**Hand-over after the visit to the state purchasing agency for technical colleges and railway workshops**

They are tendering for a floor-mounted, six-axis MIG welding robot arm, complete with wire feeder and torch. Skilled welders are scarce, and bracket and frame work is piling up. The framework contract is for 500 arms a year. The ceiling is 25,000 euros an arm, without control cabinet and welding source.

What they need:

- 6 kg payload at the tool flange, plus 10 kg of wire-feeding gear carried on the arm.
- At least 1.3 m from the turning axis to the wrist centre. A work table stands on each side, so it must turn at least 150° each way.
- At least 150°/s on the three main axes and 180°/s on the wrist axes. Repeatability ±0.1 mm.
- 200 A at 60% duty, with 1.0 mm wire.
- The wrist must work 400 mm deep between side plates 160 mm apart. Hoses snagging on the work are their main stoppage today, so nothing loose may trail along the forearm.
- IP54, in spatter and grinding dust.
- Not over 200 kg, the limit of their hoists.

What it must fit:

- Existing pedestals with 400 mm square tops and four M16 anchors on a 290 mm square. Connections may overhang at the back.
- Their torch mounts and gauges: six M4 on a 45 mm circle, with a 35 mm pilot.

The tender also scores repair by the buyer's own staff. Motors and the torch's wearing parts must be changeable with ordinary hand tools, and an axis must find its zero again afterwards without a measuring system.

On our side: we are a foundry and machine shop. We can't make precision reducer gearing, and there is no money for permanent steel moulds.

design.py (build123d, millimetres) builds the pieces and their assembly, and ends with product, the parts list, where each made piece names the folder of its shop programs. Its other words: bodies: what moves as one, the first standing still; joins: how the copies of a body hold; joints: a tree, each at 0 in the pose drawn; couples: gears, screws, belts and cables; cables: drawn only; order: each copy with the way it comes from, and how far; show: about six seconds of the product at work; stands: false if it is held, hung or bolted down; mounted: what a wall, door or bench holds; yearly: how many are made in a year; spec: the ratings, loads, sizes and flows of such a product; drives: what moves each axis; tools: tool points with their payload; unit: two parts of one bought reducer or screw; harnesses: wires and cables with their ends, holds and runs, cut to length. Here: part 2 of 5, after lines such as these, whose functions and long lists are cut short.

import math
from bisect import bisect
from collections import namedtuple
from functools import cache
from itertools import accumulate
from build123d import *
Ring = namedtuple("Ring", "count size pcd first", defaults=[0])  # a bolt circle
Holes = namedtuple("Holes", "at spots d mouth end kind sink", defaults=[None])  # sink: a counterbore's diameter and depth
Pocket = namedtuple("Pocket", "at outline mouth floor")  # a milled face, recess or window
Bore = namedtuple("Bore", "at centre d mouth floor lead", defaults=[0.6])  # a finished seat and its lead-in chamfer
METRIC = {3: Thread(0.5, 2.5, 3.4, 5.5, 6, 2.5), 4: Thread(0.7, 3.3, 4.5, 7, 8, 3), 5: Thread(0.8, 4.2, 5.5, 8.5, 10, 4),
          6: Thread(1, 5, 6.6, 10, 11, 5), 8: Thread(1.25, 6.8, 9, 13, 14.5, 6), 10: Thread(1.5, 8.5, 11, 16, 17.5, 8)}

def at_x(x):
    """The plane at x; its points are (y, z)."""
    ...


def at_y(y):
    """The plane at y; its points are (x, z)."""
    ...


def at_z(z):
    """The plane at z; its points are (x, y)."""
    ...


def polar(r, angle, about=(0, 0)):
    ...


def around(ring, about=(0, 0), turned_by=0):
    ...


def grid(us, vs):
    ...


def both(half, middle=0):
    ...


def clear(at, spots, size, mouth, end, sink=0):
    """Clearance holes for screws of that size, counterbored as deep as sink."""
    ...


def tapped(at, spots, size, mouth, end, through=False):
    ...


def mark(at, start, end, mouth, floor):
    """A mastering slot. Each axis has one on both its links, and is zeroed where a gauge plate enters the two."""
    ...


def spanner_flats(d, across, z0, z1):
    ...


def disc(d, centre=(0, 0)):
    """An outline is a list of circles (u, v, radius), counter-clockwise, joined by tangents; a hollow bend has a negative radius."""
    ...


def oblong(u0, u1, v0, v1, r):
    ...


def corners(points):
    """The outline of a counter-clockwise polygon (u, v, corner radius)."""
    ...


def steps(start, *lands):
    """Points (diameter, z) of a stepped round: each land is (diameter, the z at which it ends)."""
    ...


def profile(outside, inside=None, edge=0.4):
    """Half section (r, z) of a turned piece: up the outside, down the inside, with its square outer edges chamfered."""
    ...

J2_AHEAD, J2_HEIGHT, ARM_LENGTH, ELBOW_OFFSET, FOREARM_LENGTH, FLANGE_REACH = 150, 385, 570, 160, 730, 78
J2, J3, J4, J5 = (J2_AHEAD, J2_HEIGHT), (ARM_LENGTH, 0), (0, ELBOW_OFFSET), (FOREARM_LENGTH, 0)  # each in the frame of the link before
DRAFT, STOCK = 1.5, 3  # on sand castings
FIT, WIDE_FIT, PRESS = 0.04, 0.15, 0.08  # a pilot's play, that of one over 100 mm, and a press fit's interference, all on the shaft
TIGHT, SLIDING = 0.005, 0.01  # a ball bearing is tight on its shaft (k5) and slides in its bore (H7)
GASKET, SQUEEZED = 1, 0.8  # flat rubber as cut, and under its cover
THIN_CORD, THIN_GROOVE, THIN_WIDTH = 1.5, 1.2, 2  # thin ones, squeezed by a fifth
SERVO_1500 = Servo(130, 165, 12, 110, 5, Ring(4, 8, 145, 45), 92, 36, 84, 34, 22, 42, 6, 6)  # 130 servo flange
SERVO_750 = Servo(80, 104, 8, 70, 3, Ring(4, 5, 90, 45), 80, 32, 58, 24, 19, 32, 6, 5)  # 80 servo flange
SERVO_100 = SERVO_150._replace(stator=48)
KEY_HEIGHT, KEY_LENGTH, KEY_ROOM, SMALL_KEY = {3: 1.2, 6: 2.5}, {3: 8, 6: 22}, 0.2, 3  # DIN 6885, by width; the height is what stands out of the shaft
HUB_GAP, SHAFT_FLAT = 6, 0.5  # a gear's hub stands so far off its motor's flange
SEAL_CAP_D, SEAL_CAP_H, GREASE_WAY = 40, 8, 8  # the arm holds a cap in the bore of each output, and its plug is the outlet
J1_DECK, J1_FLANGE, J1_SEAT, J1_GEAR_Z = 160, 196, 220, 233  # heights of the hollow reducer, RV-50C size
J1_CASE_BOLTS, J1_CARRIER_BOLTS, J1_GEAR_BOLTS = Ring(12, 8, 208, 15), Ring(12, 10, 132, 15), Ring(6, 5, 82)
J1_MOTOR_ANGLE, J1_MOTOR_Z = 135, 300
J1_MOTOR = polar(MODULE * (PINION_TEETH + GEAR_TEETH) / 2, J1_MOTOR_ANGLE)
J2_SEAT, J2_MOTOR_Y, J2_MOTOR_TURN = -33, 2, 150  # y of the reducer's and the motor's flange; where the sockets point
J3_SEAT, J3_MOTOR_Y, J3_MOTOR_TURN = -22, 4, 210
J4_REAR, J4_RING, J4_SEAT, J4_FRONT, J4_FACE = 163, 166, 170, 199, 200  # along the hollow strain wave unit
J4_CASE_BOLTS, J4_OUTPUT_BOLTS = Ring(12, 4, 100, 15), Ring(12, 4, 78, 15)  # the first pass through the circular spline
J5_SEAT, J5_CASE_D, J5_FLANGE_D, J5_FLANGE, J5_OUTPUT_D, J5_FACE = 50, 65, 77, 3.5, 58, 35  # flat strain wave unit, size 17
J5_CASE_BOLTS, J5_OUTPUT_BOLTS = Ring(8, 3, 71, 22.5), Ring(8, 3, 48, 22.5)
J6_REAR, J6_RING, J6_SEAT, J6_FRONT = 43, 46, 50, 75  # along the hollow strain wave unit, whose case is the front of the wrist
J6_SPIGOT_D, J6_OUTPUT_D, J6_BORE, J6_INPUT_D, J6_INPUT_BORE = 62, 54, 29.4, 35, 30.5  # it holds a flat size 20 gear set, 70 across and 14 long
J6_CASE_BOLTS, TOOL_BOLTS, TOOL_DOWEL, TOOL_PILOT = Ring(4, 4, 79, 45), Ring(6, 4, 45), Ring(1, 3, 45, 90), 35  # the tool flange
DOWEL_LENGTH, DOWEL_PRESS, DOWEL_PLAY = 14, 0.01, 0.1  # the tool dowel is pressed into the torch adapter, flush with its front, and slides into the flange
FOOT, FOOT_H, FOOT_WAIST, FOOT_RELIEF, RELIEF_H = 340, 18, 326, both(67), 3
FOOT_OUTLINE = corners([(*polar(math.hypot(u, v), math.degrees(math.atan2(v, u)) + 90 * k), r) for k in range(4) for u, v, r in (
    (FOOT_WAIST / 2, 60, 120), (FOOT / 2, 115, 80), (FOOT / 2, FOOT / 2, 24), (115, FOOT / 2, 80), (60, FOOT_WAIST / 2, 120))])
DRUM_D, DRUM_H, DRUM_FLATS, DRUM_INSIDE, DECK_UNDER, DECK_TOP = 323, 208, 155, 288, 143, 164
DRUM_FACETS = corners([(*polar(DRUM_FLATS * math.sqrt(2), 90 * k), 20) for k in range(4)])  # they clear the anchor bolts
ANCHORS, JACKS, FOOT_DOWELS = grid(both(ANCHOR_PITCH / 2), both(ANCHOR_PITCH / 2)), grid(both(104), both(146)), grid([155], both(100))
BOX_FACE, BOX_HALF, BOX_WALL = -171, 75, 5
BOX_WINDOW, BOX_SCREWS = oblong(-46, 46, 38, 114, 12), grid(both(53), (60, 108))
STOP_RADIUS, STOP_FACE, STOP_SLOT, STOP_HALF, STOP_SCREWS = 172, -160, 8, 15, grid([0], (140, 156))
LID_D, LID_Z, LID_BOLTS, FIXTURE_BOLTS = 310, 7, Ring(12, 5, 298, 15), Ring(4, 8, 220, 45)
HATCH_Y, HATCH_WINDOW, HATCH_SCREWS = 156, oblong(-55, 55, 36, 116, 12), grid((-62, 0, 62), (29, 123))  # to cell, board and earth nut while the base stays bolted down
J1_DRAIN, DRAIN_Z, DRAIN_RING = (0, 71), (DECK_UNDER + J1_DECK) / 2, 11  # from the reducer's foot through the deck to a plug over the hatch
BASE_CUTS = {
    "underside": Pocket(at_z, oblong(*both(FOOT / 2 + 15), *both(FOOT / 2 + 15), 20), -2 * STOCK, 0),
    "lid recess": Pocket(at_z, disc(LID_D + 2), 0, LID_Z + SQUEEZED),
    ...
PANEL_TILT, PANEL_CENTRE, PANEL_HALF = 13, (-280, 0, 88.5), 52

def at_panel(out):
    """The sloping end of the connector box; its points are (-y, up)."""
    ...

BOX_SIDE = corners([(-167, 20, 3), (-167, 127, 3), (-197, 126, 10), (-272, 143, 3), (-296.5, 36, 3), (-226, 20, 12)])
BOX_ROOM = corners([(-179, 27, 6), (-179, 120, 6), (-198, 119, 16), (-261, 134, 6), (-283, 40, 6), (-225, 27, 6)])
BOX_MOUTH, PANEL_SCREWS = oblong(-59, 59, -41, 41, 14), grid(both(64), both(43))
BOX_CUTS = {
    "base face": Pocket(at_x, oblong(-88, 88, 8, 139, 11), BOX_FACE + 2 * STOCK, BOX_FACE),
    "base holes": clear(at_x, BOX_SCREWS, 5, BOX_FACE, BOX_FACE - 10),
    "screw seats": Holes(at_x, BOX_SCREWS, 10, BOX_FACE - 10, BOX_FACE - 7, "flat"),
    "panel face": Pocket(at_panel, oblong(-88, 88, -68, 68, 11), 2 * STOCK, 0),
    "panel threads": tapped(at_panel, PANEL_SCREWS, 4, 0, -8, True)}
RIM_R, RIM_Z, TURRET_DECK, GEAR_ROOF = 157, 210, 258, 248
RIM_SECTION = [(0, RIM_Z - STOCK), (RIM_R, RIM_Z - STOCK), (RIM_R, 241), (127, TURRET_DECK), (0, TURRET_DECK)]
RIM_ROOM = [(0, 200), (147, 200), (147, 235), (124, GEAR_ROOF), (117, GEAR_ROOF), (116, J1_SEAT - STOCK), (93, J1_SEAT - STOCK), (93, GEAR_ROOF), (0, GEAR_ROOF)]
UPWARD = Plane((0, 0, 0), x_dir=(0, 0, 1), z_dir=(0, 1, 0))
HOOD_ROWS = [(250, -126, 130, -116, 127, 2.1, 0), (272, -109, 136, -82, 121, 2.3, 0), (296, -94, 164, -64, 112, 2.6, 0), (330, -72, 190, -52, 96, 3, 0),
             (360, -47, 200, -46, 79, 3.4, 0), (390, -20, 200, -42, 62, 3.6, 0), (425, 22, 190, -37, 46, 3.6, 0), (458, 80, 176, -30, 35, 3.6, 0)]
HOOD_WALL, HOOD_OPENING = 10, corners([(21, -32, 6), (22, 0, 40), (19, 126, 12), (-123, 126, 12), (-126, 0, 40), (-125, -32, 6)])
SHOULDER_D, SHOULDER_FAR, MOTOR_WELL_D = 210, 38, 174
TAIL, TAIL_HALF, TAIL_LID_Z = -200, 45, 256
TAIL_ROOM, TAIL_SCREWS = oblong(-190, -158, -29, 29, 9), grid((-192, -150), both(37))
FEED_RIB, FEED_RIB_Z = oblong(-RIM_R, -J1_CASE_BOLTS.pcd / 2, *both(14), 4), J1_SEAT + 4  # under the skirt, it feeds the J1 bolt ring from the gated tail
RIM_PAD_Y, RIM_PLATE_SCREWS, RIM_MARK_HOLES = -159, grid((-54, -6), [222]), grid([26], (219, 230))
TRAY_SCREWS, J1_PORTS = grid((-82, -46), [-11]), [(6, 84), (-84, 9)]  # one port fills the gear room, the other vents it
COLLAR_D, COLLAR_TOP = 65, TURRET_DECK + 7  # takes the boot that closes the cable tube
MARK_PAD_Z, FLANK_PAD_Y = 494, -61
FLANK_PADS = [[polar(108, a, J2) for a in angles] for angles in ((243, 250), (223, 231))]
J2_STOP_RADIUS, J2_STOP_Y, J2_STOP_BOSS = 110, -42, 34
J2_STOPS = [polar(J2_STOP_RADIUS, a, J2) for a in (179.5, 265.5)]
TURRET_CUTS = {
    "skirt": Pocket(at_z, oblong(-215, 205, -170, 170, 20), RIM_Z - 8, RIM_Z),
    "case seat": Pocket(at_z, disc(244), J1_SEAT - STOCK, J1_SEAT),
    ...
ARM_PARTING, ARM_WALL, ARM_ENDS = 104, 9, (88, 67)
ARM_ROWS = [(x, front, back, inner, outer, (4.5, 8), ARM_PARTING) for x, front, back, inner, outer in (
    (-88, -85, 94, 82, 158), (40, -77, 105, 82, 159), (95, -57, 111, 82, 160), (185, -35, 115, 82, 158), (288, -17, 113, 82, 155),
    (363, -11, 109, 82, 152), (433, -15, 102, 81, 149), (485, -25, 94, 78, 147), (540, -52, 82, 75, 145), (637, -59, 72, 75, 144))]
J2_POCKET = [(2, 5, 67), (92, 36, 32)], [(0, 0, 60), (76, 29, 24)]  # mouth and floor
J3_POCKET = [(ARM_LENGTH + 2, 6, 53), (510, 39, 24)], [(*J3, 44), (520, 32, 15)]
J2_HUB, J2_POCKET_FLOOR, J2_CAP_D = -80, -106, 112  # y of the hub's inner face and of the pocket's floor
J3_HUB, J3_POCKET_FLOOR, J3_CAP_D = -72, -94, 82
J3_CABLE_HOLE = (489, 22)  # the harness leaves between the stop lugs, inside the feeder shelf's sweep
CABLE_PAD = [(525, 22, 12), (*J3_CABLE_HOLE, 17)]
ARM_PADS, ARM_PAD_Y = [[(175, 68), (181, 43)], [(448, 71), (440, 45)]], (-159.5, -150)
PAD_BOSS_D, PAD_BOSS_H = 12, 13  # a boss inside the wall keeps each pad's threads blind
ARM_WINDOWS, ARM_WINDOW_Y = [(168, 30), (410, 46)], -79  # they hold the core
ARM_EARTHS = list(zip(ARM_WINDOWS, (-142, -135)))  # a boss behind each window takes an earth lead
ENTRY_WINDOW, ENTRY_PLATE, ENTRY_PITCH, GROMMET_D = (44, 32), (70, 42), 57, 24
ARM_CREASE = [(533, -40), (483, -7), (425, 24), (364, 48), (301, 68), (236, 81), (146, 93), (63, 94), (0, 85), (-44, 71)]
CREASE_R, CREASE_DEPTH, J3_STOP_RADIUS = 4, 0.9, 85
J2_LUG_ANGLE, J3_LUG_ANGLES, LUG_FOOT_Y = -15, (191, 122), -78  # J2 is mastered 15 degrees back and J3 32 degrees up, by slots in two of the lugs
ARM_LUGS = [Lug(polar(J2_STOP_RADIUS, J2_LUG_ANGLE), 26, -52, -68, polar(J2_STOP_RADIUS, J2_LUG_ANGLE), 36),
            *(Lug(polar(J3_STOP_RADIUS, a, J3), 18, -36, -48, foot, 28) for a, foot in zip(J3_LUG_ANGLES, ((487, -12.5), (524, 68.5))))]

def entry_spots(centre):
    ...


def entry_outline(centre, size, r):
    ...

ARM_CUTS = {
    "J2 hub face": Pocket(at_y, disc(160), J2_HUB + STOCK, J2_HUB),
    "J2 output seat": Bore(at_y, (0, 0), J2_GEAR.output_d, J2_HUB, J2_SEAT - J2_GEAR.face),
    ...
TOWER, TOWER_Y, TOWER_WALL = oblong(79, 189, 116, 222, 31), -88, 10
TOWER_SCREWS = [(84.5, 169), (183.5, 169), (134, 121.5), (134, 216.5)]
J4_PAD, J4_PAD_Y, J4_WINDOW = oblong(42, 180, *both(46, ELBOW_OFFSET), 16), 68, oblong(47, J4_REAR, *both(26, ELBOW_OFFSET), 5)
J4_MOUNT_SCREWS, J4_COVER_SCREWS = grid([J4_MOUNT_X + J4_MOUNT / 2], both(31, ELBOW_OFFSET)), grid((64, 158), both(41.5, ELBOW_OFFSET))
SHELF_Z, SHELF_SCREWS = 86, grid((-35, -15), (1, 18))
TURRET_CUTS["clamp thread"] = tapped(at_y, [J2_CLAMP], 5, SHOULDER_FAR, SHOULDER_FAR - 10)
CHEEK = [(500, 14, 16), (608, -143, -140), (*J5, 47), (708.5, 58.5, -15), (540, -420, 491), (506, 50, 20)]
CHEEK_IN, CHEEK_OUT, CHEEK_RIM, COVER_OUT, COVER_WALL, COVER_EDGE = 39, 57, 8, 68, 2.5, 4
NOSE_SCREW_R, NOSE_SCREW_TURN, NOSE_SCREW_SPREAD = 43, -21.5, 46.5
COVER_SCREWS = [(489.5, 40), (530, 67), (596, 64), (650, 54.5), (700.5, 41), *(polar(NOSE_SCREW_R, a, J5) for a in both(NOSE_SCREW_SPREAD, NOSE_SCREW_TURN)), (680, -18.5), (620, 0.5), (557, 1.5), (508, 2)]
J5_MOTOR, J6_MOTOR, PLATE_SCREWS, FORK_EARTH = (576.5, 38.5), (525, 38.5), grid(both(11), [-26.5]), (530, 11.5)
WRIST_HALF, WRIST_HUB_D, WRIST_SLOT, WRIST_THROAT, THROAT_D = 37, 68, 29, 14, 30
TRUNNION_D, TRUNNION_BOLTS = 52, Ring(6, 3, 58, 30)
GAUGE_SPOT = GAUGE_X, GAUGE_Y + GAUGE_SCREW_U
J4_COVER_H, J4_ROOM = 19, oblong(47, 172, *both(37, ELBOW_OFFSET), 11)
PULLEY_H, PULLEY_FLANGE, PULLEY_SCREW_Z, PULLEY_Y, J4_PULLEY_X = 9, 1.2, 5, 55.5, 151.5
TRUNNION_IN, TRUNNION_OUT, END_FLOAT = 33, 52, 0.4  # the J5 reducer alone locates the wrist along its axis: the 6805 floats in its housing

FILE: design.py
TRUNNION_CUTS = {"screw holes": clear(at_z, around(TRUNNION_BOLTS), 3, WRIST_HALF + 4, WRIST_HALF)}
BEARING_HOUSING = profile(steps(TRUNNION_OUT - 7, (J5_CASE_D - FIT, J5_SEAT), (J5_FLANGE_D, J5_SEAT + J5_FLANGE)),
                          steps(TRUNNION_OUT - 7, (37 + SLIDING, TRUNNION_OUT + END_FLOAT), (33, J5_SEAT + J5_FLANGE)))
HOUSING_CUTS = {"screw holes": clear(at_z, around(J5_CASE_BOLTS), 3, J5_SEAT + J5_FLANGE, J5_SEAT)}
MITRE_MODULE, MITRE_TEETH, MITRE_FACE, MITRE_SCREW_Z, CROWN_SEAT, CROWN_SCREW_Z = 1.5, 32, 5, 29, 28, 33
MITRE_SPIRAL, MITRE_FRONT, CROWN_HUB, GEAR_SHIM = 35, 22.1, 23.5, 0.3  # a shim behind each gear, chosen at assembly, sets the mesh
MITRE_LEAD = 300  # the ring gear turns along its spiral as it enters the mesh
MITRE_SHAFT_D, CIRCLIP_D, CIRCLIP_T, MITRE_KEYS = 7.99, 7.6, 0.8, (MITRE_SCREW_Z - 1, PULLEY_Y + PULLEY_H / 2)  # DIN 471 for an 8 shaft
CIRCLIP_GROOVE = CIRCLIP_D, MITRE_FRONT - CIRCLIP_T - 0.1, MITRE_FRONT
MITRE_SEATS = (MITRE_SHAFT_D, TRUNNION_IN), (8 + TIGHT, TRUNNION_IN + 5), (MITRE_SHAFT_D, TRUNNION_OUT - 5), (8 + TIGHT, TRUNNION_OUT)  # gear, bearing, seal, bearing
MITRE_SHAFT = profile(steps(19.5, (MITRE_SHAFT_D, CIRCLIP_GROOVE[1]), (CIRCLIP_D, MITRE_FRONT), *MITRE_SEATS, (10.4, PULLEY_Y), (MITRE_SHAFT_D, PULLEY_Y + PULLEY_H + 0.5)), edge=0.3)
MITRE_SHAFT_CUTS = {f"{name} keyseat": Pocket(at_x, oblong(*both(SMALL_KEY / 2), *both(KEY_LENGTH[SMALL_KEY] / 2, z), SMALL_KEY / 2), 4, 4 + KEY_HEIGHT[SMALL_KEY] - SMALL_KEY)
                    for name, z in zip(("gear", "pulley"), MITRE_KEYS)}
# The sleeve stands still in the wrist: it shields the torch cable from J6 and keeps the grease in.
SLEEVE_D, SLEEVE_BORE, SLEEVE_RING, SLEEVE_END, SLEEVE_ROOT = 29, 25, 64.5, 74, J6_BORE - 2 * THIN_GROOVE
WRIST_SLEEVE = profile(steps(WRIST_THROAT, (THROAT_D + PRESS, WRIST_THROAT + 4), (THROAT_D + 4, WRIST_THROAT + 6), (SLEEVE_D, SLEEVE_RING - THIN_WIDTH / 2), (SLEEVE_ROOT, SLEEVE_RING + THIN_WIDTH / 2),
                             (SLEEVE_D, SLEEVE_END)), [(SLEEVE_BORE + 2.5, WRIST_THROAT), *steps(WRIST_THROAT + 3, (SLEEVE_BORE, SLEEVE_END))], 0.5)
WRIST_CAP_D, WRIST_CAP_HOLE = 84, 50
WRIST_CAP = profile(steps(COVER_OUT - 2, (WRIST_CAP_HOLE - 0.1, COVER_OUT), (WRIST_CAP_D, COVER_OUT + 2)), edge=0.8)
WRIST_CAP_CUTS = {f"screw notch {k + 1}": Pocket(at_z, disc(8, polar(NOSE_SCREW_R, a)), COVER_OUT, COVER_OUT + 2.5) for k, a in enumerate(both(NOSE_SCREW_SPREAD))}


def cheek_cover_cuts(s):
    return {"belt room": Pocket(at_y, [(u, v, r - CHEEK_RIM) for u, v, r in CHEEK], s * (CHEEK_OUT + SQUEEZED), s * (COVER_OUT - COVER_WALL)),
            "cap hole": Pocket(at_y, disc(WRIST_CAP_HOLE, J5), s * (COVER_OUT - COVER_WALL), s * (COVER_OUT + 0.5)),
            "screw holes": clear(at_y, COVER_SCREWS, 3, s * COVER_OUT, s * (CHEEK_OUT + SQUEEZED), 4)}


# ---------------------------------------------------------------- Torch, along J6 from the wrist centre

ADAPTER_END, SENSOR_END, HOLDER_END, SENSOR_D, SENSOR_BORE, SENSOR_BOLTS = 88, 125, 161, 58, 30, Ring(3, 3, 47, 30)
HOLDER_BOLTS, GRIP_SCREW_Z = SENSOR_BOLTS._replace(first=0), 151  # the holder is screwed to the sensor's yielding face only
SWAN_D, SWAN_WALL, SWAN_START, SWAN_CORNER, SWAN_R, SWAN_ANGLE, TIP_START, TIP_SOCKET = 10, 2.5, 186, 284, 45, 32, 31, 11
GRIP_REAR, GRIP_SEAM, GRIP_END, TORCH_CAP_END = 141, 184, 193, 228
BODY_D, BODY_REAR, BODY_COLLAR, BODY_END = 22, 160, 198, 210  # the cap clamps the live body's collar on the grip, and covers the neck's nut
CAP_THREAD, TORCH_PITCH, RUN_OUT = 28, 1, 1.5  # M28x1 on the grip, M12x1 on the swivel and M10x1 on the neck
NECK_KEY, NECK_KEY_Z, KEY_SLOT = (3, 10), 190, 3.02  # one pin in the body clocks both the neck and the grip
SENSOR_SOCKET, LEAD_ROOM = (0, 19.5), 136  # on the yielding face, under the holder
TORCH_ADAPTER = profile(steps(FLANGE_REACH - 3, (TOOL_PILOT - FIT, FLANGE_REACH), (56, ADAPTER_END)), steps(FLANGE_REACH - 3, (SENSOR_BORE, ADAPTER_END)))
J6_MARK_ANGLE = -30  # J6 is mastered this far from its zero
ADAPTER_CUTS = {"screw holes": clear(at_z, around(TOOL_BOLTS), 4, ADAPTER_END, FLANGE_REACH, 4.5),
                "sensor threads": tapped(at_z, around(SENSOR_BOLTS), 3, ADAPTER_END, FLANGE_REACH, True),
                "dowel hole": Holes(at_z, around(TOOL_DOWEL), TOOL_DOWEL.size - DOWEL_PRESS, ADAPTER_END, FLANGE_REACH, "reamed through"),
                "J6 mark": mark(at_z, polar(25, J6_MARK_ANGLE), polar(35, J6_MARK_ANGLE), ADAPTER_END, ADAPTER_END - 5)}
TORCH_HOLDER = profile(steps(SENSOR_END, (56, 139), (40, HOLDER_END)), steps(SENSOR_END, (36, LEAD_ROOM), (30, HOLDER_END)), 0.8)
HOLDER_CUTS = {"screw holes": clear(at_z, around(HOLDER_BOLTS), 3, 139, SENSOR_END, 8), "set screw thread": tapped(at_x, [(0, GRIP_SCREW_Z)], 5, 20, 15, True),
               "plug room": Pocket(at_z, [(0, 14, 4.5), (*SENSOR_SOCKET, 4.5)], SENSOR_END, LEAD_ROOM - 0.5)}
TORCH_GRIP = profile([*steps(GRIP_REAR, (30 - FIT, HOLDER_END), (39, 174)), (37, GRIP_SEAM), *steps(GRIP_SEAM, (CAP_THREAD, GRIP_END))], steps(GRIP_REAR, (BODY_D, GRIP_END)))
GRIP_CUTS = {"flat": Pocket(at_x, oblong(-9, 9, *both(3.2, GRIP_SCREW_Z), 2.6), 15, 15 - SHAFT_FLAT), "thumb recess": Pocket(at_x, oblong(-8, 8, 163, 182, 7), -19.5, -17),
             "key slot": Pocket(at_x, [(0, z, KEY_SLOT / 2) for z in (NECK_KEY_Z - 0.5, GRIP_END + 2)], CAP_THREAD / 2, BODY_D / 2 - 0.5)}
TORCH_CAP = profile([*steps(GRIP_SEAM + 0.3, (37, GRIP_SEAM + 2)), (36, 191), *steps(191, (34, 203)), (30, 203), (26, TORCH_CAP_END)],
                    steps(GRIP_SEAM + 0.3, (CAP_THREAD + 0.2, GRIP_SEAM + 2), (CAP_THREAD - TORCH_PITCH, BODY_COLLAR), (23, TORCH_CAP_END - 8), (12.5, TORCH_CAP_END)))
CAP_THREAD_HOLE = Holes(at_z, [(0, 0)], CAP_THREAD, GRIP_SEAM + 2, GRIP_END + RUN_OUT, "flat")
# The torch cable comes made up, with a power pin at the feeder and a swivel at the torch, each with an O-ring for the gas. The swivel hangs on the torch alone,
# in a jacket that insulates it, and gives way with the torch in a crash; the cable's own stiffness keeps its stator from turning with J6.
GAS_BORE, GAS_SPIGOT, PIN_D, PIN_TIP, PIN_RING, PIN_END = 5, 10, 22, 0, 4, 62
UNION_THREAD, UNION_PITCH, UNION_REAR, OUTLET_FACE, UNION_END = 16, 1.5, 12, 17, 27
SWIVEL_REAR, SWIVEL_FACE, JACKET_END, STATOR_D, ROTOR_D, JACKET_D = 113, 131, 152, 17, 19, 21.8
STUD_D, STUD_END, STUD_LOCK, STUD_RING = 12, 169, 174, 180
STUD_THREAD, STUD_CORE = Holes(at_z, [(0, 0)], STUD_D, BODY_REAR, STUD_END + 2, "flat"), STUD_D - TORCH_PITCH
SWAN_SOCKET, CONE_MOUTH, CONE_ANGLE, NUT_REAR, NUT_END = SWAN_D + 0.1, 12.3, 24, 202.5, 218  # ISO 8434-1 L10: nut and cutting ring draw the neck into the body


def in_cone(d):
    """The point of the torch body's cone that has this diameter."""
    return d, BODY_END - (CONE_MOUTH - d) / 2 / math.tan(math.radians(CONE_ANGLE / 2))


TORCH_BODY = profile(steps(BODY_REAR, (BODY_D - FIT, GRIP_END), (26, BODY_COLLAR), (UNION_THREAD, BODY_END)),
                     [*steps(BODY_REAR, (STUD_CORE, STUD_RING - 2.5), (GAS_SPIGOT, STUD_RING + 4), (GAS_BORE, SWAN_START), in_cone(SWAN_SOCKET)), in_cone(CONE_MOUTH)])
BODY_CUTS = {"set screw thread": tapped(at_x, [(0, STUD_LOCK)], 4, BODY_D / 2, STUD_CORE / 2, True),
             "key hole": Holes(at_x, [(0, NECK_KEY_Z)], NECK_KEY[0], BODY_D / 2, SWAN_D / 2, "reamed through"), **spanner_flats(26, 24, GRIP_END - 1, BODY_COLLAR + 1)}
CUTTING_RING = profile([in_cone(10.6), in_cone(12.5), *steps(BODY_END + 1, (13.6, BODY_END + 3)), (11, BODY_END + 4.3)], steps(in_cone(10.6)[1], (SWAN_D, BODY_END + 4.3)), 0)
SWAN_CUTS = {"key slot": Pocket(at_y, [(x, 0, KEY_SLOT / 2) for x in (SWAN_START - 2, NECK_KEY_Z + 0.5)], SWAN_D / 2, 1.5)}
TIP_COLLAR, COLLAR_BORE, STEM_THREAD_END, NOZZLE_REAR, INSULATOR_REAR, INSULATOR_END, TIP_STEM, NOZZLE_END = 13, 13.2, 22, 20, -3, 31, 51, 74
STEM_D, STEM_THREAD, NOZZLE_THREAD, FINE_PITCH, NOZZLE_D, NOZZLE_BORE, TIP_THREAD = 9, 10, 13, 0.75, 15, 12.2, 6  # M10x0.75, M13x0.75 and M6
TIP_HOLDER = profile(steps(0, (COLLAR_BORE - 0.2, TIP_COLLAR), (STEM_THREAD, STEM_THREAD_END), (STEM_D, TIP_STEM)),
                     steps(0, (SWAN_D + 0.2, 2), (SWAN_D - TORCH_PITCH, TIP_SOCKET), (GAS_BORE, TIP_STEM)), 0.3)  # it screws tight on the neck's end face
SOCKET_THREAD, SOCKET_RELIEF = Holes(at_z, [(0, 0)], SWAN_D, 2, TIP_SOCKET - 2, "flat"), (SWAN_D + 0.2, TIP_SOCKET - 2, TIP_SOCKET)
TIP_HOLDER_CUTS = {"tip thread": tapped(at_z, [(0, 0)], TIP_THREAD, TIP_STEM, TIP_STEM - 7.5), **spanner_flats(STEM_D, 8, 36, 42),
                   **{f"gas holes along {name}": Holes(at, [(0, INSULATOR_END + 2.5)], 2, STEM_D / 2, -STEM_D / 2, "through") for name, at in (("x", at_x), ("y", at_y))}}
INSULATOR = profile(steps(INSULATOR_REAR, (NOZZLE_D + 1, NOZZLE_REAR), (NOZZLE_THREAD, INSULATOR_END)),
                    steps(INSULATOR_REAR, (COLLAR_BORE, TIP_COLLAR), (STEM_THREAD + 0.2, TIP_COLLAR + RUN_OUT), (STEM_THREAD, STEM_THREAD_END), (STEM_THREAD + 0.2, INSULATOR_END)), 0.3)  # its skirt laps the neck's sleeve
NOZZLE = profile([(NOZZLE_D, NOZZLE_REAR), (NOZZLE_D, NOZZLE_END - 6), (12.8, NOZZLE_END)],
                 steps(NOZZLE_REAR, (NOZZLE_THREAD + 0.2, NOZZLE_REAR + RUN_OUT), (NOZZLE_THREAD, INSULATOR_END + RUN_OUT), (NOZZLE_BORE, NOZZLE_END - 5), (11, NOZZLE_END)), 0.3)

# ---------------------------------------------------------------- Feeder, fittings and sheet pieces

FEEDER_X, FEEDER_Y, FEEDER_Z = (-163, -19), (-60, 50), (114, 246)
DRIVE_PLATE_SCREWS = grid([29], (130, 228))
FEED_MOTOR, OUTLET_REAR = (-29, 182), FEEDER_X[1] - 12
FEEDER_SOCKET, TRIP_SOCKET = (-60, 140), (-10, 216)  # on its far side and its front
RAIL_Y, RAIL_X, RAIL_W, FEEDER_BOLT_X = both(38), (-152, -48), 20, (-140, -84)
CONDUIT_BORE, CONDUIT_RING, CONDUIT_LENGTH, CONDUIT_AXIS, CONDUIT_FOOT, EAR_H = 17, 25, 20, 17, 3, 5  # a holder's bore lies along the face that it stands on
RIM_HOLDER, RIM_HOLDER_TURN = (-22, 239), 12
SADDLE_H, SADDLE_AXIS, SADDLE_PITCH = 26, 15, 28
BASE_SADDLE, TRAY_SADDLE, HOSE_SADDLE, HOSE_TURN = (-55, 0), (-6, 345), (-186, 434), 45
TIE_POST_H = 24
TRUNK_D, ARM_BUNDLE_D, ELBOW_BUNDLE_D, WRIST_BUNDLE_D = 14.5, 11, 8.5, 7  # bores that grip the harness through J1, along the arm, into the elbow and through J4
BOOT_WALL, BOOT_TOP, BOOT_NECK = 1.8, 335, 10
SOCKETS, SOCKET_H, SOCKET_FOOT = [(12, -24), (-12, 24)], 24, 4  # power and signal, on the panel
SOCKET_FLANGE, SOCKET_BODY, SOCKET_INSERT, SOCKET_WINDOW, SOCKET_SCREWS = (96, 29.5), (79.5, 29.5), (72, 23), (74, 24), grid(both(86 / 2), both(17.5 / 2))  # Han 16 A housings
LATCH_PEGS, LATCH_PEG_D, LATCH_TAB = both(24), 6, (18, 7)  # the levers swing on pegs of the housing and hook over pegs of the hood
BOARD_AT, BOARD_SIZE, BOARD_T, STANDOFF_H = (20, 78), (100, 64), 1.6, 10
BOARD_HOLES = grid(both(BOARD_SIZE[0] / 2 - 5), both(BOARD_SIZE[1] / 2 - 5))
BOARD_PLUGS = [(15.4 * (k - 2.5), -14) for k in range(6)]
BOARD_CELL, CELL_PEG = (8, 20), (23.24, -6)  # Keystone 2460 holder
EARTH_POINT, PANEL_EARTH, LOCK_WASHER, RING_LUG = (-95, -60), (-47, -24), 0.5, 0.8  # studs on the base lid and on the panel
FEEDER_BUSH_D, FEEDER_BUSH_FLANGE, FEEDER_WASHER = 8, 3, (18, 6.4, 1.6)  # they insulate the feeder's bolts

Sheet = namedtuple("Sheet", "outline t windows threads flanges", defaults=[(), (), ()])  # threads: (size, spots)
Flange = namedtuple("Flange", "start end leg way holes")  # on the edge from start to end; holes: (along, beyond the bend, diameter)


def bores(d, spots):
    return [disc(d, s) for s in spots]


def tongued(rear, front, half):
    """A plate with a tongue that lies on the elbow's pad."""
    return corners([(rear, -half, 1), (front, -half, 1), (front, -17, 4), (0, -17, 4), (0, 30, 4), (front, 30, 4), (front, half, 1), (rear, half, 1)])


def saddle_spots(centre, turn):
    return [polar(r, turn, centre) for r in both(SADDLE_PITCH / 2)]


SHEET_T, PLATE_T, TRAY_Y, TRAY_FOOT = 2.5, 5, -25.5, (-92, -36)
BEND_R = {SHEET_T: 2.5, PLATE_T: 7.5}  # inside
TRAY_HEEL, RAIL_Z = TURRET_DECK + PLATE_T + BEND_R[PLATE_T], SHELF_Z + SHEET_T + PLATE_T
BOOT_MOUTH = TRAY_SADDLE[0], TRAY_Y + SADDLE_AXIS
BASE_LID = Sheet(disc(LID_D), 4, bores(5.5, around(LID_BOLTS)) + bores(4.2, [(BOARD_AT[0] + u, BOARD_AT[1] + v) for u, v in BOARD_HOLES])
                 + [disc(4, EARTH_POINT)], [(4, saddle_spots(BASE_SADDLE, 90))])
HATCH = Sheet(oblong(-69, 69, 23, 129, 6), 3, bores(4.5, HATCH_SCREWS))
PANEL_OUTLINE = oblong(*both(BOX_HALF), *both(PANEL_HALF), 3)
PANEL = Sheet(PANEL_OUTLINE, 3, [*bores(4.5, PANEL_SCREWS), *(entry_outline(c, SOCKET_WINDOW, 2) for c in SOCKETS), disc(4, PANEL_EARTH)],
              [(3, [(u + du, v + dv) for u, v in SOCKETS for du, dv in SOCKET_SCREWS])])
TAIL_LID = Sheet(oblong(TAIL, -143, *both(TAIL_HALF), 3), 3, bores(4.5, TAIL_SCREWS) + bores(3.4, [GAUGE_SPOT]))
RIM_PLATE = Sheet(corners([(-66, 210, 2), (0, 210, 2), (5, 224, 3), (-3, 257, 3), (-21, 261, 3), (-27, 252, 3), (-44, 247, 6), (-47, 236, 3), (-66, 236, 2)]), PLATE_T,
                  bores(5.5, RIM_PLATE_SCREWS), [(5, [RIM_HOLDER])])
BRACKET_SCREWS = [(-60, 386), (-68, 404)]
TRAY_BACK = (-181, 385), (-114, 315)

TRAY = Sheet(corners([(-96, TRAY_HEEL, 2), (16, TRAY_HEEL, 3), (16, 417, 12), (-36, 477, 12), (-68, 472, 30), (-90, 450, 20), (-98, 427, 4), (-119, 432, 3), (-136, 430, 3), (*TRAY_BACK[0], 1), (*TRAY_BACK[1], 3), (-96, 288, 5)]), PLATE_T,
             bores(5.5, BRACKET_SCREWS) + [oblong(-84, -71, *both(2.5, z), 2.5) for z in (348, 363)], [(4, saddle_spots(TRAY_SADDLE, 0))],
             [Flange((TRAY_FOOT[0], TRAY_HEEL), (TRAY_FOOT[1], TRAY_HEEL), 16.5, -1, [(x - TRAY_FOOT[0], y - TRAY_Y - BEND_R[PLATE_T], 5.5) for x, y in TRAY_SCREWS]),
              Flange(*[tuple(a + (b - a) * f for a, b in zip(*TRAY_BACK)) for f in (0.02, 0.98)], 42.5, -1, [])])
HOSE_BRACKET = Sheet(corners([(-67, 372, 2), (-50, 372, 2), (-51, 436, 3), (-118, 497, 3), (-144, 497, 3), (-206, 431, 4), (-199, 413, 4), (-169, 414, 3), (-132, 453, 2)]), PLATE_T,
                     [], [(5, BRACKET_SCREWS), (4, saddle_spots(HOSE_SADDLE, HOSE_TURN)), (3, [(-119, 486), (-134, 470)])])
ENTRY = Sheet(entry_outline((0, 0), ENTRY_PLATE, 12), 3, bores(4.5, entry_spots((0, 0))) + [disc(GROMMET_D)])
BLANKING = ENTRY._replace(windows=ENTRY.windows[:-1], threads=[(3, [(0, 0)])])
SHELF_X, SHELF_HALF = (-226, -46), 55
SHELF_HOLES = bores(6.6, SHELF_SCREWS) + bores(FEEDER_BUSH_D + 0.3, grid(FEEDER_BOLT_X, RAIL_Y))
SHELF_ROW = [(8 + 15 * k, 5.5, 4) for k in range(12)]
SHELF_SLOTS = [entry_outline(c, (10, 4), 2) for c in grid(range(-182, -60, 18), both(20))]
SHELF_ARM = Sheet(tongued(*RAIL_X, RAIL_Y[1] + RAIL_W / 2), PLATE_T, SHELF_HOLES)  # carries the feeder; the shelf lies under it
SHELF = Sheet(tongued(*SHELF_X, SHELF_HALF), SHEET_T, SHELF_HOLES + SHELF_SLOTS, [],
              [Flange((SHELF_X[0] + 2, -SHELF_HALF), (SHELF_X[1] - 2, -SHELF_HALF), 10, 1, SHELF_ROW), Flange((SHELF_X[1] - 2, SHELF_HALF), (SHELF_X[0] + 2, SHELF_HALF), 10, 1, SHELF_ROW)])
MOTOR_PLATE = Sheet(oblong(-21, 21, -31, 20, 5), PLATE_T, [disc(SERVO_100.spigot + 0.2), *([(u - 1.5, v, 2.25), (u + 1.5, v, 2.25)] for u, v in PLATE_SCREWS)],
                    [(4, around(SERVO_100.bolts))])  # its slots tension the belt
CHEEK_GASKET = Sheet(CHEEK, GASKET, [[(u, v, r - CHEEK_RIM) for u, v, r in CHEEK], *bores(3.2, COVER_SCREWS)])
TOWER_GASKET = Sheet(TOWER, GASKET, [[(u, v, r - TOWER_WALL) for u, v, r in TOWER], *bores(4.2, TOWER_SCREWS)])
PANEL_GASKET = Sheet(PANEL_OUTLINE, GASKET, [BOX_MOUTH, *bores(4.2, PANEL_SCREWS)])
BOX_GASKET = Sheet(oblong(*both(BOX_HALF), 22, 125, 3), GASKET, [BOX_WINDOW, *bores(5.2, BOX_SCREWS)])
LID_GASKET = Sheet(BASE_LID.outline, GASKET, [disc(DRUM_INSIDE - 2), *bores(5.2, around(LID_BOLTS))])
HATCH_GASKET = Sheet(HATCH.outline, GASKET, [HATCH_WINDOW, *bores(4.2, HATCH_SCREWS)])
ENTRY_GASKET = Sheet(ENTRY.outline, GASKET, [entry_outline((0, 0), ENTRY_WINDOW, 15), *bores(4.2, entry_spots((0, 0)))])
J4_GASKET = Sheet(J4_PAD, GASKET, [J4_ROOM, *bores(4.2, J4_COVER_SCREWS)])

# ---------------------------------------------------------------- Holes of the bought units

J1_CARRIER_CUTS = {"base threads": tapped(at_z, around(J1_CARRIER_BOLTS), 10, J1_DECK, J1_DECK + 18), "grease way": Holes(at_z, [J1_DRAIN], GREASE_WAY, J1_DECK, J1_SEAT + 6, "through")}
J1_CASE_CUTS = {"screw holes": clear(at_z, around(J1_CASE_BOLTS), 8, J1_FLANGE, J1_SEAT)}
J1_INPUT_CUTS = {"gear threads": tapped(at_z, around(J1_GEAR_BOLTS), 5, J1_GEAR_Z, J1_GEAR_Z - 11, True)}
J4_CASE_CUTS = {"screw holes": clear(at_z, around(J4_CASE_BOLTS), 4, J4_FRONT, J4_SEAT, 6)}
J4_OUTPUT_CUTS = {"hub threads": tapped(at_z, around(J4_OUTPUT_BOLTS), 4, J4_FACE, J4_FACE - 9)}
J5_OUTPUT_CUTS = {"screw holes": clear(at_z, around(J5_OUTPUT_BOLTS), 3, J5_SEAT + 3, J5_FACE, 3.5)}
J6_CASE_CUTS = {"screw holes": clear(at_z, around(J6_CASE_BOLTS), 4, J6_FRONT, J6_SEAT, 4), "J6 mark": mark(at_x, (0, J6_FRONT - 6), (0, J6_FRONT + 2), WRIST_HALF, WRIST_HALF - 2)}
J6_OUTPUT_CUTS = {"tool threads": tapped(at_z, around(TOOL_BOLTS), 4, FLANGE_REACH, FLANGE_REACH - 8),
                  "dowel hole": Holes(at_z, around(TOOL_DOWEL), TOOL_DOWEL.size + DOWEL_PLAY, FLANGE_REACH, FLANGE_REACH - 5, "flat")}
FEEDER_CUTS = {"foot threads": tapped(at_z, grid(FEEDER_BOLT_X, RAIL_Y), 6, FEEDER_Z[0], FEEDER_Z[0] + 15),
               "plate threads": tapped(at_x, DRIVE_PLATE_SCREWS, 4, FEEDER_X[1] - 4, FEEDER_X[1] - 13),
               "stud threads": tapped(at_x, grid([-28], (130, 182)), 8, FEEDER_X[1], FEEDER_X[1] - 9),
               "purge air inlet": tapped(at_x, [(-50, 238)], 8, FEEDER_X[1] - 4, FEEDER_X[1] - 13),
               "gas inlet": tapped(at_x, [(-50, 238)], 8, FEEDER_X[0], FEEDER_X[0] + 9),
               "front water port": tapped(at_x, [(-14, 238)], 8, FEEDER_X[1] - 4, FEEDER_X[1] - 13),
               "rear water port": tapped(at_x, [(-30, 234)], 8, FEEDER_X[0], FEEDER_X[0] + 9),
               "outlet thread": tapped(at_x, [J4], 10, FEEDER_X[1], FEEDER_X[1] - 13),
               "wire inlet": tapped(at_x, [J4], 8, FEEDER_X[0], FEEDER_X[0] + 9)}
DRIVE_PLATE_CUTS = {"screw holes": clear(at_x, DRIVE_PLATE_SCREWS, 4, FEEDER_X[1] + 4, FEEDER_X[1] - 4, 4)}
RAIL_CUTS = {"bolt holes": clear(at_z, grid(FEEDER_BOLT_X, [0]), 6, FEEDER_Z[0], RAIL_Z)}
SENSOR_CUTS = {"screw holes": clear(at_z, around(SENSOR_BOLTS), 3, SENSOR_END, ADAPTER_END, 27), "holder threads": tapped(at_z, around(HOLDER_BOLTS), 3, SENSOR_END, SENSOR_END - 8)}
EAR_CUTS = {"screw hole": clear(at_z, [(0, 0)], 5, EAR_H, 0)}
CONDUIT_TOP = CONDUIT_AXIS + CONDUIT_RING / 2
CONDUIT_CUTS = {"screw hole": clear(at_z, [(0, 0)], 5, CONDUIT_TOP, 0, CONDUIT_TOP - CONDUIT_FOOT)}
SADDLE_CUTS = {"screw holes": clear(at_z, saddle_spots((0, 0), 0), 4, SADDLE_H, 0)}
SOCKET_CUTS = {"screw holes": clear(at_z, SOCKET_SCREWS, 3, SOCKET_FOOT, 0)}


def servo_cuts(m):
    return {"flange holes": clear(at_z, around(m.bolts), m.bolts.size, -m.flange, 0)}


def rotor_cuts(m):
    return {"end thread": tapped(at_z, [(0, 0)], m.end_screw, m.shaft_h, m.shaft_h - 14)} if m.end_screw else {}


def case_cuts(g):
    size = g.case_bolts.size
    return {"screw holes": Holes(at_z, around(g.case_bolts), METRIC[size].clearance, g.flange, 0, "through", (METRIC[size].head + 0.6, size + 0.5))}


def output_cuts(g):
    return {"arm threads": tapped(at_z, around(g.output_bolts), g.output_bolts.size, g.face, g.face - 2 * g.output_bolts.size + 2),
            "grease ways": Holes(at_z, grid(both(g.output_d / 4 - 5), [0]), GREASE_WAY, 1 - g.spigot, g.face - 24, "through")}


J2_SHAFT_END, J3_SHAFT_END, INPUT_WEB = SERVO_1500.shaft_h + J2_SEAT - J2_MOTOR_Y, SERVO_750.shaft_h + J3_SEAT - J3_MOTOR_Y, 24


# ---------------------------------------------------------------- Ways of modelling


def wrap(outline, grow=0.0):
    """The arcs (centre, radius, from, to in degrees) of an outline grown by so much; straight tangents join them."""
    circles = [(u, v, r + grow) for u, v, r in outline]
    if len(circles) == 1:
        return [(circles[0][:2], circles[0][2], a, a + 180) for a in (0, 180)]
    leaves = [math.degrees(math.atan2(b[1] - a[1], b[0] - a[0]) - math.acos((a[2] - b[2]) / math.dist(a[:2], b[:2]))) for a, b in zip(circles, circles[1:] + circles)]
    return [((u, v), r, a, a + ((b - a) % 360 if r > 0 else -((a - b) % 360))) for (u, v, r), a, b in zip(circles, leaves[-1:] + leaves, leaves)]


def sketch(plane, outline, grow=0.0):
    with BuildSketch(plane) as s:
        if len(outline) == 1:
            with Locations(outline[0][:2]):
                Circle(outline[0][2] + grow)
        else:
            arcs = [[polar(r, t, centre) for t in (a, (a + b) / 2, b)] for centre, r, a, b in wrap(outline, grow)]
            with BuildLine():
                for arc, following in zip(arcs, arcs[1:] + arcs):
                    ThreePointArc(*arc)
                    Line(arc[2], following[0])
            make_face()
    return s.sketch


def prism(at, outline, start, end, grow=0.0):
    way = at(end).origin - at(start).origin
    with BuildPart() as p:
        extrude(sketch(at(start), outline, grow), way.length, dir=way.normalized())
    return p.part


def stacked(at, outline, levels):
    """A ruled loft of an outline through levels (where, grown by)."""
    with BuildPart() as p:
        loft([sketch(at(level), outline, grow) for level, grow in levels], ruled=True)
    return p.part


def drafted(at, outline, parting, *ends, edge=0.0, true_at=None):
    """A boss that narrows with the draft from the parting to one end or two, which are rounded by edge. The outline holds at true_at."""
    taper = math.tan(math.radians(DRAFT))
    most = taper * abs(true_at - parting) if true_at is not None else 0
    with BuildPart() as p:
        add(stacked(at, outline, [(v, most - taper * abs(v - parting)) for v in sorted((parting, *ends))]))
        if edge:
            fillet([e for v in ends for e in edges_on(p, at(v))], edge)
    return p.part


def edges_on(part, plane):
    return [e for e in part.edges() if all(abs((e @ t - plane.origin).dot(plane.z_dir)) < 1e-4 for t in (0, 0.4, 1))]


def turned(points, plane=Plane.XZ, axis=Axis.Z, blends=()):
    """A half section revolved; blends (index of a point, radius) round its corners."""
    with BuildPart() as p:
        with BuildSketch(plane) as s:
            with BuildLine():
                Polyline(*points, close=True)
            make_face()
            for k, r in blends:
                fillet(s.vertices().sort_by_distance((*points[k], 0))[0], r)
        revolve(axis=axis)
    return p.part


def drill_depth(holes):
    """How deep the drill's full diameter goes: a blind thread has three pitches under it, a reamed hole 1 mm."""
    return abs(holes.end - holes.mouth) + (3 * METRIC[holes.d].pitch if holes.kind == "tapped" else 1 if holes.kind == "reamed" else 0)


def drill_size(holes):
    return METRIC[holes.d].core if "tapped" in holes.kind else round(holes.d - (0.2 if holes.d < 13 else 0.5), 1) if "reamed" in holes.kind else holes.d


def mouths(at, spots, mouth, end):
    """A place at each spot, with z pointing out of the work."""
    out = (at(mouth).origin - at(end).origin).normalized()
    return [Location(Plane(at(mouth).from_local_coords(tuple(s)), x_dir=at(mouth).x_dir, z_dir=out)) for s in spots]


def cutters(cut):
    """What a pocket, a bore or a set of holes takes away."""
    if isinstance(cut, Pocket):
        return [prism(cut.at, cut.outline, cut.floor, cut.mouth + math.copysign(0.5, cut.mouth - cut.floor))]
    if isinstance(cut, Bore):
        r, depth = cut.d / 2, abs(cut.mouth - cut.floor)
        tool = turned([(0, 0.5), (r + cut.lead + 0.5, 0.5), (r, -cut.lead), (r, -depth), (0, -depth)])
        return [mouths(cut.at, [cut.centre], cut.mouth, cut.floor)[0] * tool]
    r, depth, core = cut.d / 2, abs(cut.mouth - cut.end), drill_size(cut) / 2
    top = [(0, 0.5), (cut.sink[0] / 2, 0.5), (cut.sink[0] / 2, -cut.sink[1]), (r, -cut.sink[1])] if cut.sink else [(0, 0.5), (r, 0.5)]
    if cut.kind in ("tapped", "reamed"):
        bottom = [(r, -depth), (core, -depth), (core, -drill_depth(cut)), (0, -drill_depth(cut) - core * math.tan(math.radians(20)))]
    else:
        bottom = [(x, -depth - 0.5 * (cut.kind != "flat")) for x in (r, 0)]
    tool = turned(top + bottom)
    return [place * tool for place in mouths(cut.at, cut.spots, cut.mouth, cut.end)]


def machined(blank, cuts):
    """The blank less its faces, bores and holes, in turn."""
    with BuildPart() as p:
        add(blank, clean=False)
        for kinds in (Pocket, (Bore, Holes)):
            if tools := [tool for cut in cuts.values() if isinstance(cut, kinds) for tool in cutters(cut)]:
                add(tools, mode=Mode.SUBTRACT, clean=False)
    return p.part


def cross_section(x, y0, y1, z0, z1, n, mid, slope):
    """The outline across X at x: y0 to y1 wide at height mid, z0 to z1 high; n (above, below) is 2 for an ellipse, 6 for nearly square."""
    y, half, halves = (y0 + y1) / 2, (y1 - y0) / 2, []
    for high, power in zip((z1 - mid, z0 - mid), n):
        lean = min(slope * abs(high), 0.6 * half)
        turns = [k * math.pi / 400 for k in range(401)]
        rise = [abs(math.sin(t)) ** (2 / power) if 0 < k < 400 else 0 for k, t in enumerate(turns)]
        fine = [Vector(x, y + (half - lean * r) * math.copysign(abs(math.cos(t)) ** (2 / power), math.cos(t)), mid + high * r) for t, r in zip(turns, rise)]
        run = [0, *accumulate((b - a).length for a, b in zip(fine, fine[1:]))]
        spots = [(bisect(run, s := run[-1] * k / 12) - 1, s) for k in range(1, 12)]
        points = [fine[0], *(fine[i] + (fine[i + 1] - fine[i]) * ((s - run[i]) / (run[i + 1] - run[i])) for i, s in spots), fine[-1]]
        ways = [Vector(0, -lean, way * high).normalized() * (run[-1] / 12) for way in (1, -1)]
        halves.append(Edge.make_spline(points, ways, parameters=list(range(13)), scale=False))
    return Wire(halves)


def barrel_end(row, depth):
    """Rows that close a body over depth, round about its Z."""
    x, y0, y1, z0, z1, n, mid = row
    y, out = (y0 + y1) / 2, []
    for f in (0.12, 0.2, 0.3, 0.4, 0.5, 0.6, 0.7, 0.8, 0.87, 0.93, 0.97, 0.99, 1):
        high = 1 - (1 - f) ** 4 * 1.3
        out.append((x + depth * (1 - math.sqrt(1 - f * f)), y + (y0 - y) * f, y + (y1 - y) * f, mid + (z0 - mid) * high, mid + (z1 - mid) * high, n, mid))
    return out


def even(rows):
    """Rows at even steps, on curves that pass through the given ones without overshoot."""
    flat = [(*r[:5], *(r[5] if isinstance(r[5], tuple) else (r[5], r[5])), r[6]) for r in rows]
    gaps = [math.hypot(b[0] - a[0], max(abs(v - u) for u, v in zip(a[1:5], b[1:5]))) for a, b in zip(flat, flat[1:])]
    rates = [[(v - u) / h for u, v in zip(a, b)] for a, b, h in zip(flat, flat[1:], gaps)]
    slopes = [rates[0], *([2 * p * q / (p + q) if p * q > 0 else 0 for p, q in zip(a, b)] for a, b in zip(rates, rates[1:])), rates[-1]]
    out, count = [], min(max(round(sum(gaps) / 15), 20), 40)
    for i in range(count):
        s, k = i * sum(gaps) / (count - 1), 0
        while k < len(gaps) - 1 and s > gaps[k]:
            s, k = s - gaps[k], k + 1
        t, h = s / gaps[k], gaps[k]
        r = [(1 + 2 * t) * (1 - t) ** 2 * a + t * (1 - t) ** 2 * h * p + t * t * (3 - 2 * t) * b + t * t * (t - 1) * h * q for a, b, p, q in zip(flat[k], flat[k + 1], slopes[k], slopes[k + 1])]
        out.append((*r[:5], (r[5], r[6]), r[7]))
    return out


def body(rows, plane, wall=0.0, ends=None):
    """A smooth solid along the plane's X through rows (x, y0, y1, z0, z1, n, parting); with wall, the room inside it; ends: the radii of its two round ends."""
    def inset(k, i):
        a, b = rows[max(k - 1, 0)], rows[min(k + 1, len(rows) - 1)]
        return rows[k][i] + wall * math.hypot(1, (b[i] - a[i]) / (b[0] - a[0])) * (1 if i % 2 else -1)

    laid = [(r[0], *(inset(k, i) for i in range(1, 5)), *r[5:]) for k, r in enumerate(rows)]
    laid = even(barrel_end(laid[0], ends[0]) + laid[1:-1] + barrel_end(laid[-1], -ends[1])[::-1] if ends else laid)
    near = [(laid[max(k - 1, 0)], laid[min(k + 1, len(laid) - 1)]) for k in range(len(laid))]
    steep = [min(math.hypot(1, max(abs(b[1] - a[1]), abs(b[2] - a[2])) / (b[0] - a[0])), 4) for a, b in near]
    return Solid.make_loft([plane * cross_section(*r, math.tan(math.radians(2 * DRAFT)) * s) for r, s in zip(laid, steep)])


# ---------------------------------------------------------------- Castings: the skin, the room that the cores leave, and the machined piece


@cache
def base_skin():
    with BuildPart() as p:
        add(drafted(at_z, disc(DRUM_D), 0, DRUM_H + STOCK, true_at=FOOT_H))
        add(drafted(at_z, DRUM_FACETS, -1, DRUM_H + 5, true_at=FOOT_H), mode=Mode.INTERSECT)
        add(drafted(at_z, FOOT_OUTLINE, -STOCK, FOOT_H, edge=3))
        add([drafted(at_z, disc(22, spot), FOOT_H - 1, FOOT_H + 5, edge=1.5) for spot in JACKS])
        add(drafted(at_z, oblong(BOX_FACE - 5, -120, *both(BOX_HALF + 3), 4.5), -STOCK, 127))
        add(drafted(at_z, oblong(-76, 76, 120, HATCH_Y + 4.5, 6), FOOT_H - 4, 131))
        add(drafted(at_z, oblong(STOP_FACE - STOP_SLOT, -135, *both(STOP_HALF + 12), 5), 120, 186, edge=2, true_at=186))
        add(drafted(at_z, disc(DRUM_INSIDE - 6), DRUM_H + 5, DECK_TOP, edge=8), mode=Mode.SUBTRACT)
    return p.part


@cache
def base_room():
    with BuildPart() as p:
        add(drafted(at_z, disc(DRUM_INSIDE), -STOCK, -40, DECK_UNDER, edge=10))
        add(prism(at_x, BOX_WINDOW, -130, BOX_FACE - 6, -STOCK) & base_skin())
        add(prism(at_y, HATCH_WINDOW, 120, HATCH_Y + 8, -STOCK) & base_skin())
    return p.part


def make_base():
    return machined(base_skin() - base_room(), BASE_CUTS)


@cache
def box_skin():
    return drafted(at_y, BOX_SIDE, 0, *both(BOX_HALF))


@cache
def box_room():
    with BuildPart() as p:
        add(prism(at_y, BOX_ROOM, *both(BOX_HALF - BOX_WALL)))
        fillet([e for y in both(BOX_HALF - BOX_WALL) for e in edges_on(p, at_y(y))], 4)
        add(prism(at_x, BOX_WINDOW, BOX_FACE - 15, BOX_FACE + 8))
        add(prism(at_panel, BOX_MOUTH, -15, 8))
    return p.part


def make_connector_box():
    return machined(box_skin() - box_room(), BOX_CUTS)


@cache
def turret_skin():
    with BuildPart() as p:
        add(turned(RIM_SECTION, blends=[(2, 14)]))
        add(drafted(at_y, oblong(TAIL, -118, RIM_Z - 4, TAIL_LID_Z + STOCK, 3), 0, *both(TAIL_HALF), true_at=TAIL_HALF))
        add(drafted(at_y, corners([(140, RIM_Z - 4, 3), (183, RIM_Z - 4, 3), (183, 234, 8), (140, 247, 3)]), 0, -16, 16, edge=2))
        add(drafted(at_y, oblong(-66, 6, RIM_Z + 1, 236, 5), -135, RIM_PAD_Y - STOCK))
        add(drafted(at_y, [(*spot, 7.5) for spot in RIM_MARK_HOLES], -145, RIM_PAD_Y - STOCK))
        add(drafted(at_y, disc(SHOULDER_D, J2), 0, J2_SEAT - STOCK, SHOULDER_FAR, edge=4, true_at=20))
        add(drafted(at_y, oblong(*both(9, J2_AHEAD), 480, MARK_PAD_Z, 2), 0, -8, 22))
        add(body(HOOD_ROWS, UPWARD))
        add([drafted(at_y, disc(J2_STOP_BOSS, spot), 0, J2_STOP_Y - STOCK) for spot in J2_STOPS])
        add([drafted(at_y, [(*s, 8.5) for s in pad], J2_STOP_Y, FLANK_PAD_Y, edge=1) for pad in FLANK_PADS])
        add(drafted(at_y, disc(MOTOR_WELL_D, J2), 130, J2_MOTOR_Y + STOCK, true_at=J2_MOTOR_Y, edge=1.5), mode=Mode.SUBTRACT)
        add(stacked(at_y, disc(SERVO_1500.spigot - 8, J2), [(-60, 1.5), (0, 0), (20, 0.5)]), mode=Mode.SUBTRACT)
    return p.part


def motor_boss():
    half = SERVO_750.frame / 2 + 1
    return prism(at_z, corners([(*polar(half * math.sqrt(2), 90 * k, J1_MOTOR), 12) for k in range(4)]), GEAR_ROOF + 1, J1_MOTOR_Z + STOCK)


@cache
def hood_room():
    with BuildPart() as p:
        add(body(HOOD_ROWS[:-1], UPWARD, HOOD_WALL))
        split(bisect_by=at_z(TURRET_DECK))
        add(prism(at_y, disc(SHOULDER_D + 6, J2), -150, 150), mode=Mode.SUBTRACT)
        add(prism(at_y, disc(J2_STOP_BOSS + 2, J2_STOPS[0]), -60, -8), mode=Mode.SUBTRACT)
        add(prism(at_z, HOOD_OPENING, TURRET_DECK, 440))
        add([motor_boss(), prism(at_z, disc(COLLAR_D), TURRET_DECK - 1, COLLAR_TOP)], mode=Mode.SUBTRACT)
    return p.part


@cache
def gear_room():
    with BuildPart() as p:
        add(turned(RIM_ROOM, blends=[(2, 5), (4, 3)]))
        add(drafted(at_z, FEED_RIB, TURRET_DECK, FEED_RIB_Z, edge=3), mode=Mode.SUBTRACT)
        add(prism(at_z, disc(SERVO_750.spigot - 6, J1_MOTOR), GEAR_ROOF - 2, J1_MOTOR_Z + STOCK + 1))
    return p.part


def make_turret():
    return machined(turret_skin() + motor_boss() - hood_room() - gear_room(), TURRET_CUTS)


def arm_pocket(outlines, floor, grow=0.0):
    """A teardrop pocket in the lower arm's outer side, or with grow the wall round it."""
    with BuildPart() as p:
        loft([sketch(at_y(floor - 58), outlines[0], grow), sketch(at_y(floor + 3 * grow), outlines[1], grow)], ruled=True)
    return p.part


def stop_lug(lug):
    taper = math.tan(math.radians(DRAFT))
    pin, foot = disc(lug.d, lug.spot), disc(lug.foot_d, lug.foot)
    with BuildPart() as p:
        loft([sketch(at_y(lug.tip), pin), sketch(at_y(lug.waist), pin, taper * (lug.tip - lug.waist)),
              sketch(at_y(LUG_FOOT_Y), foot), sketch(at_y(1 - ARM_PARTING), foot, taper * (LUG_FOOT_Y + ARM_PARTING))], ruled=True)
        fillet(edges_on(p, at_y(lug.tip)), 2)
    return p.part


@cache
def arm_skin():
    outside = body(ARM_ROWS, Plane.XZ, ends=ARM_ENDS)
    line = Edge.make_spline([Vector(x, 0, z) for x, z in ARM_CREASE])
    hits = [min(outside.find_intersection_points(Axis(line @ (k / 24), (0, 1, 0))), key=lambda hit: hit[0].Y) for k in range(25)]
    crease = [spot + normal * (CREASE_R - CREASE_DEPTH) for spot, normal in hits]
    with BuildPart() as p:
        add(outside)
        with BuildLine():
            path = Spline(*crease)
        with BuildSketch(Plane(path @ 0, z_dir=path % 0)):
            Circle(CREASE_R)
        sweep(mode=Mode.SUBTRACT)
        add(drafted(at_y, disc(152), -ARM_PARTING, J2_HUB + STOCK))
        add([drafted(at_y, outline, -ARM_PARTING, J3_HUB + STOCK) for outline in (disc(110, J3), CABLE_PAD)])
        add([drafted(at_y, entry_outline(c, (74, 46), 14), -95, ARM_WINDOW_Y + STOCK) for c in ARM_WINDOWS])
        add([stop_lug(lug) for lug in ARM_LUGS])
        add([drafted(at_y, [(*s, 8) for s in pad], y + 9, y, edge=1) for pad, y in zip(ARM_PADS, ARM_PAD_Y)])
        add([arm_pocket(J2_POCKET, J2_POCKET_FLOOR), arm_pocket(J3_POCKET, J3_POCKET_FLOOR)], mode=Mode.SUBTRACT)
    return p.part


@cache
def arm_room():
    with BuildPart() as p:
        add(body(ARM_ROWS[2:-2], Plane.XZ, ARM_WALL))
        add(prism(at_x, oblong(-122, J3_HUB - 12, *both(14, J3_CABLE_HOLE[1]), 10), 450, J3_CABLE_HOLE[0] + 13))
        add([arm_pocket(J2_POCKET, J2_POCKET_FLOOR, ARM_WALL), arm_pocket(J3_POCKET, J3_POCKET_FLOOR, ARM_WALL)], mode=Mode.SUBTRACT)
        add([drafted(at_y, disc(12, spot), -160, y, true_at=y) for spot, y in ARM_EARTHS], mode=Mode.SUBTRACT)
        add([drafted(at_y, disc(PAD_BOSS_D, spot), y, y + PAD_BOSS_H, edge=1) for pad, y in zip(ARM_PADS, ARM_PAD_Y) for spot in pad], mode=Mode.SUBTRACT)
        add([prism(at_y, entry_outline(c, ENTRY_WINDOW, 15), -100, ARM_WINDOW_Y + 8) for c in ARM_WINDOWS])
    return p.part


def make_lower_arm():
    return machined(arm_skin() - arm_room(), ARM_CUTS)

def about_j4(points, blends=()):
    """A half section (x, r) revolved about J4, in the elbow's frame."""
    return turned(points, Plane((0, 0, ELBOW_OFFSET), x_dir=(1, 0, 0), z_dir=(0, -1, 0)), Axis((0, 0, ELBOW_OFFSET), (1, 0, 0)), blends)
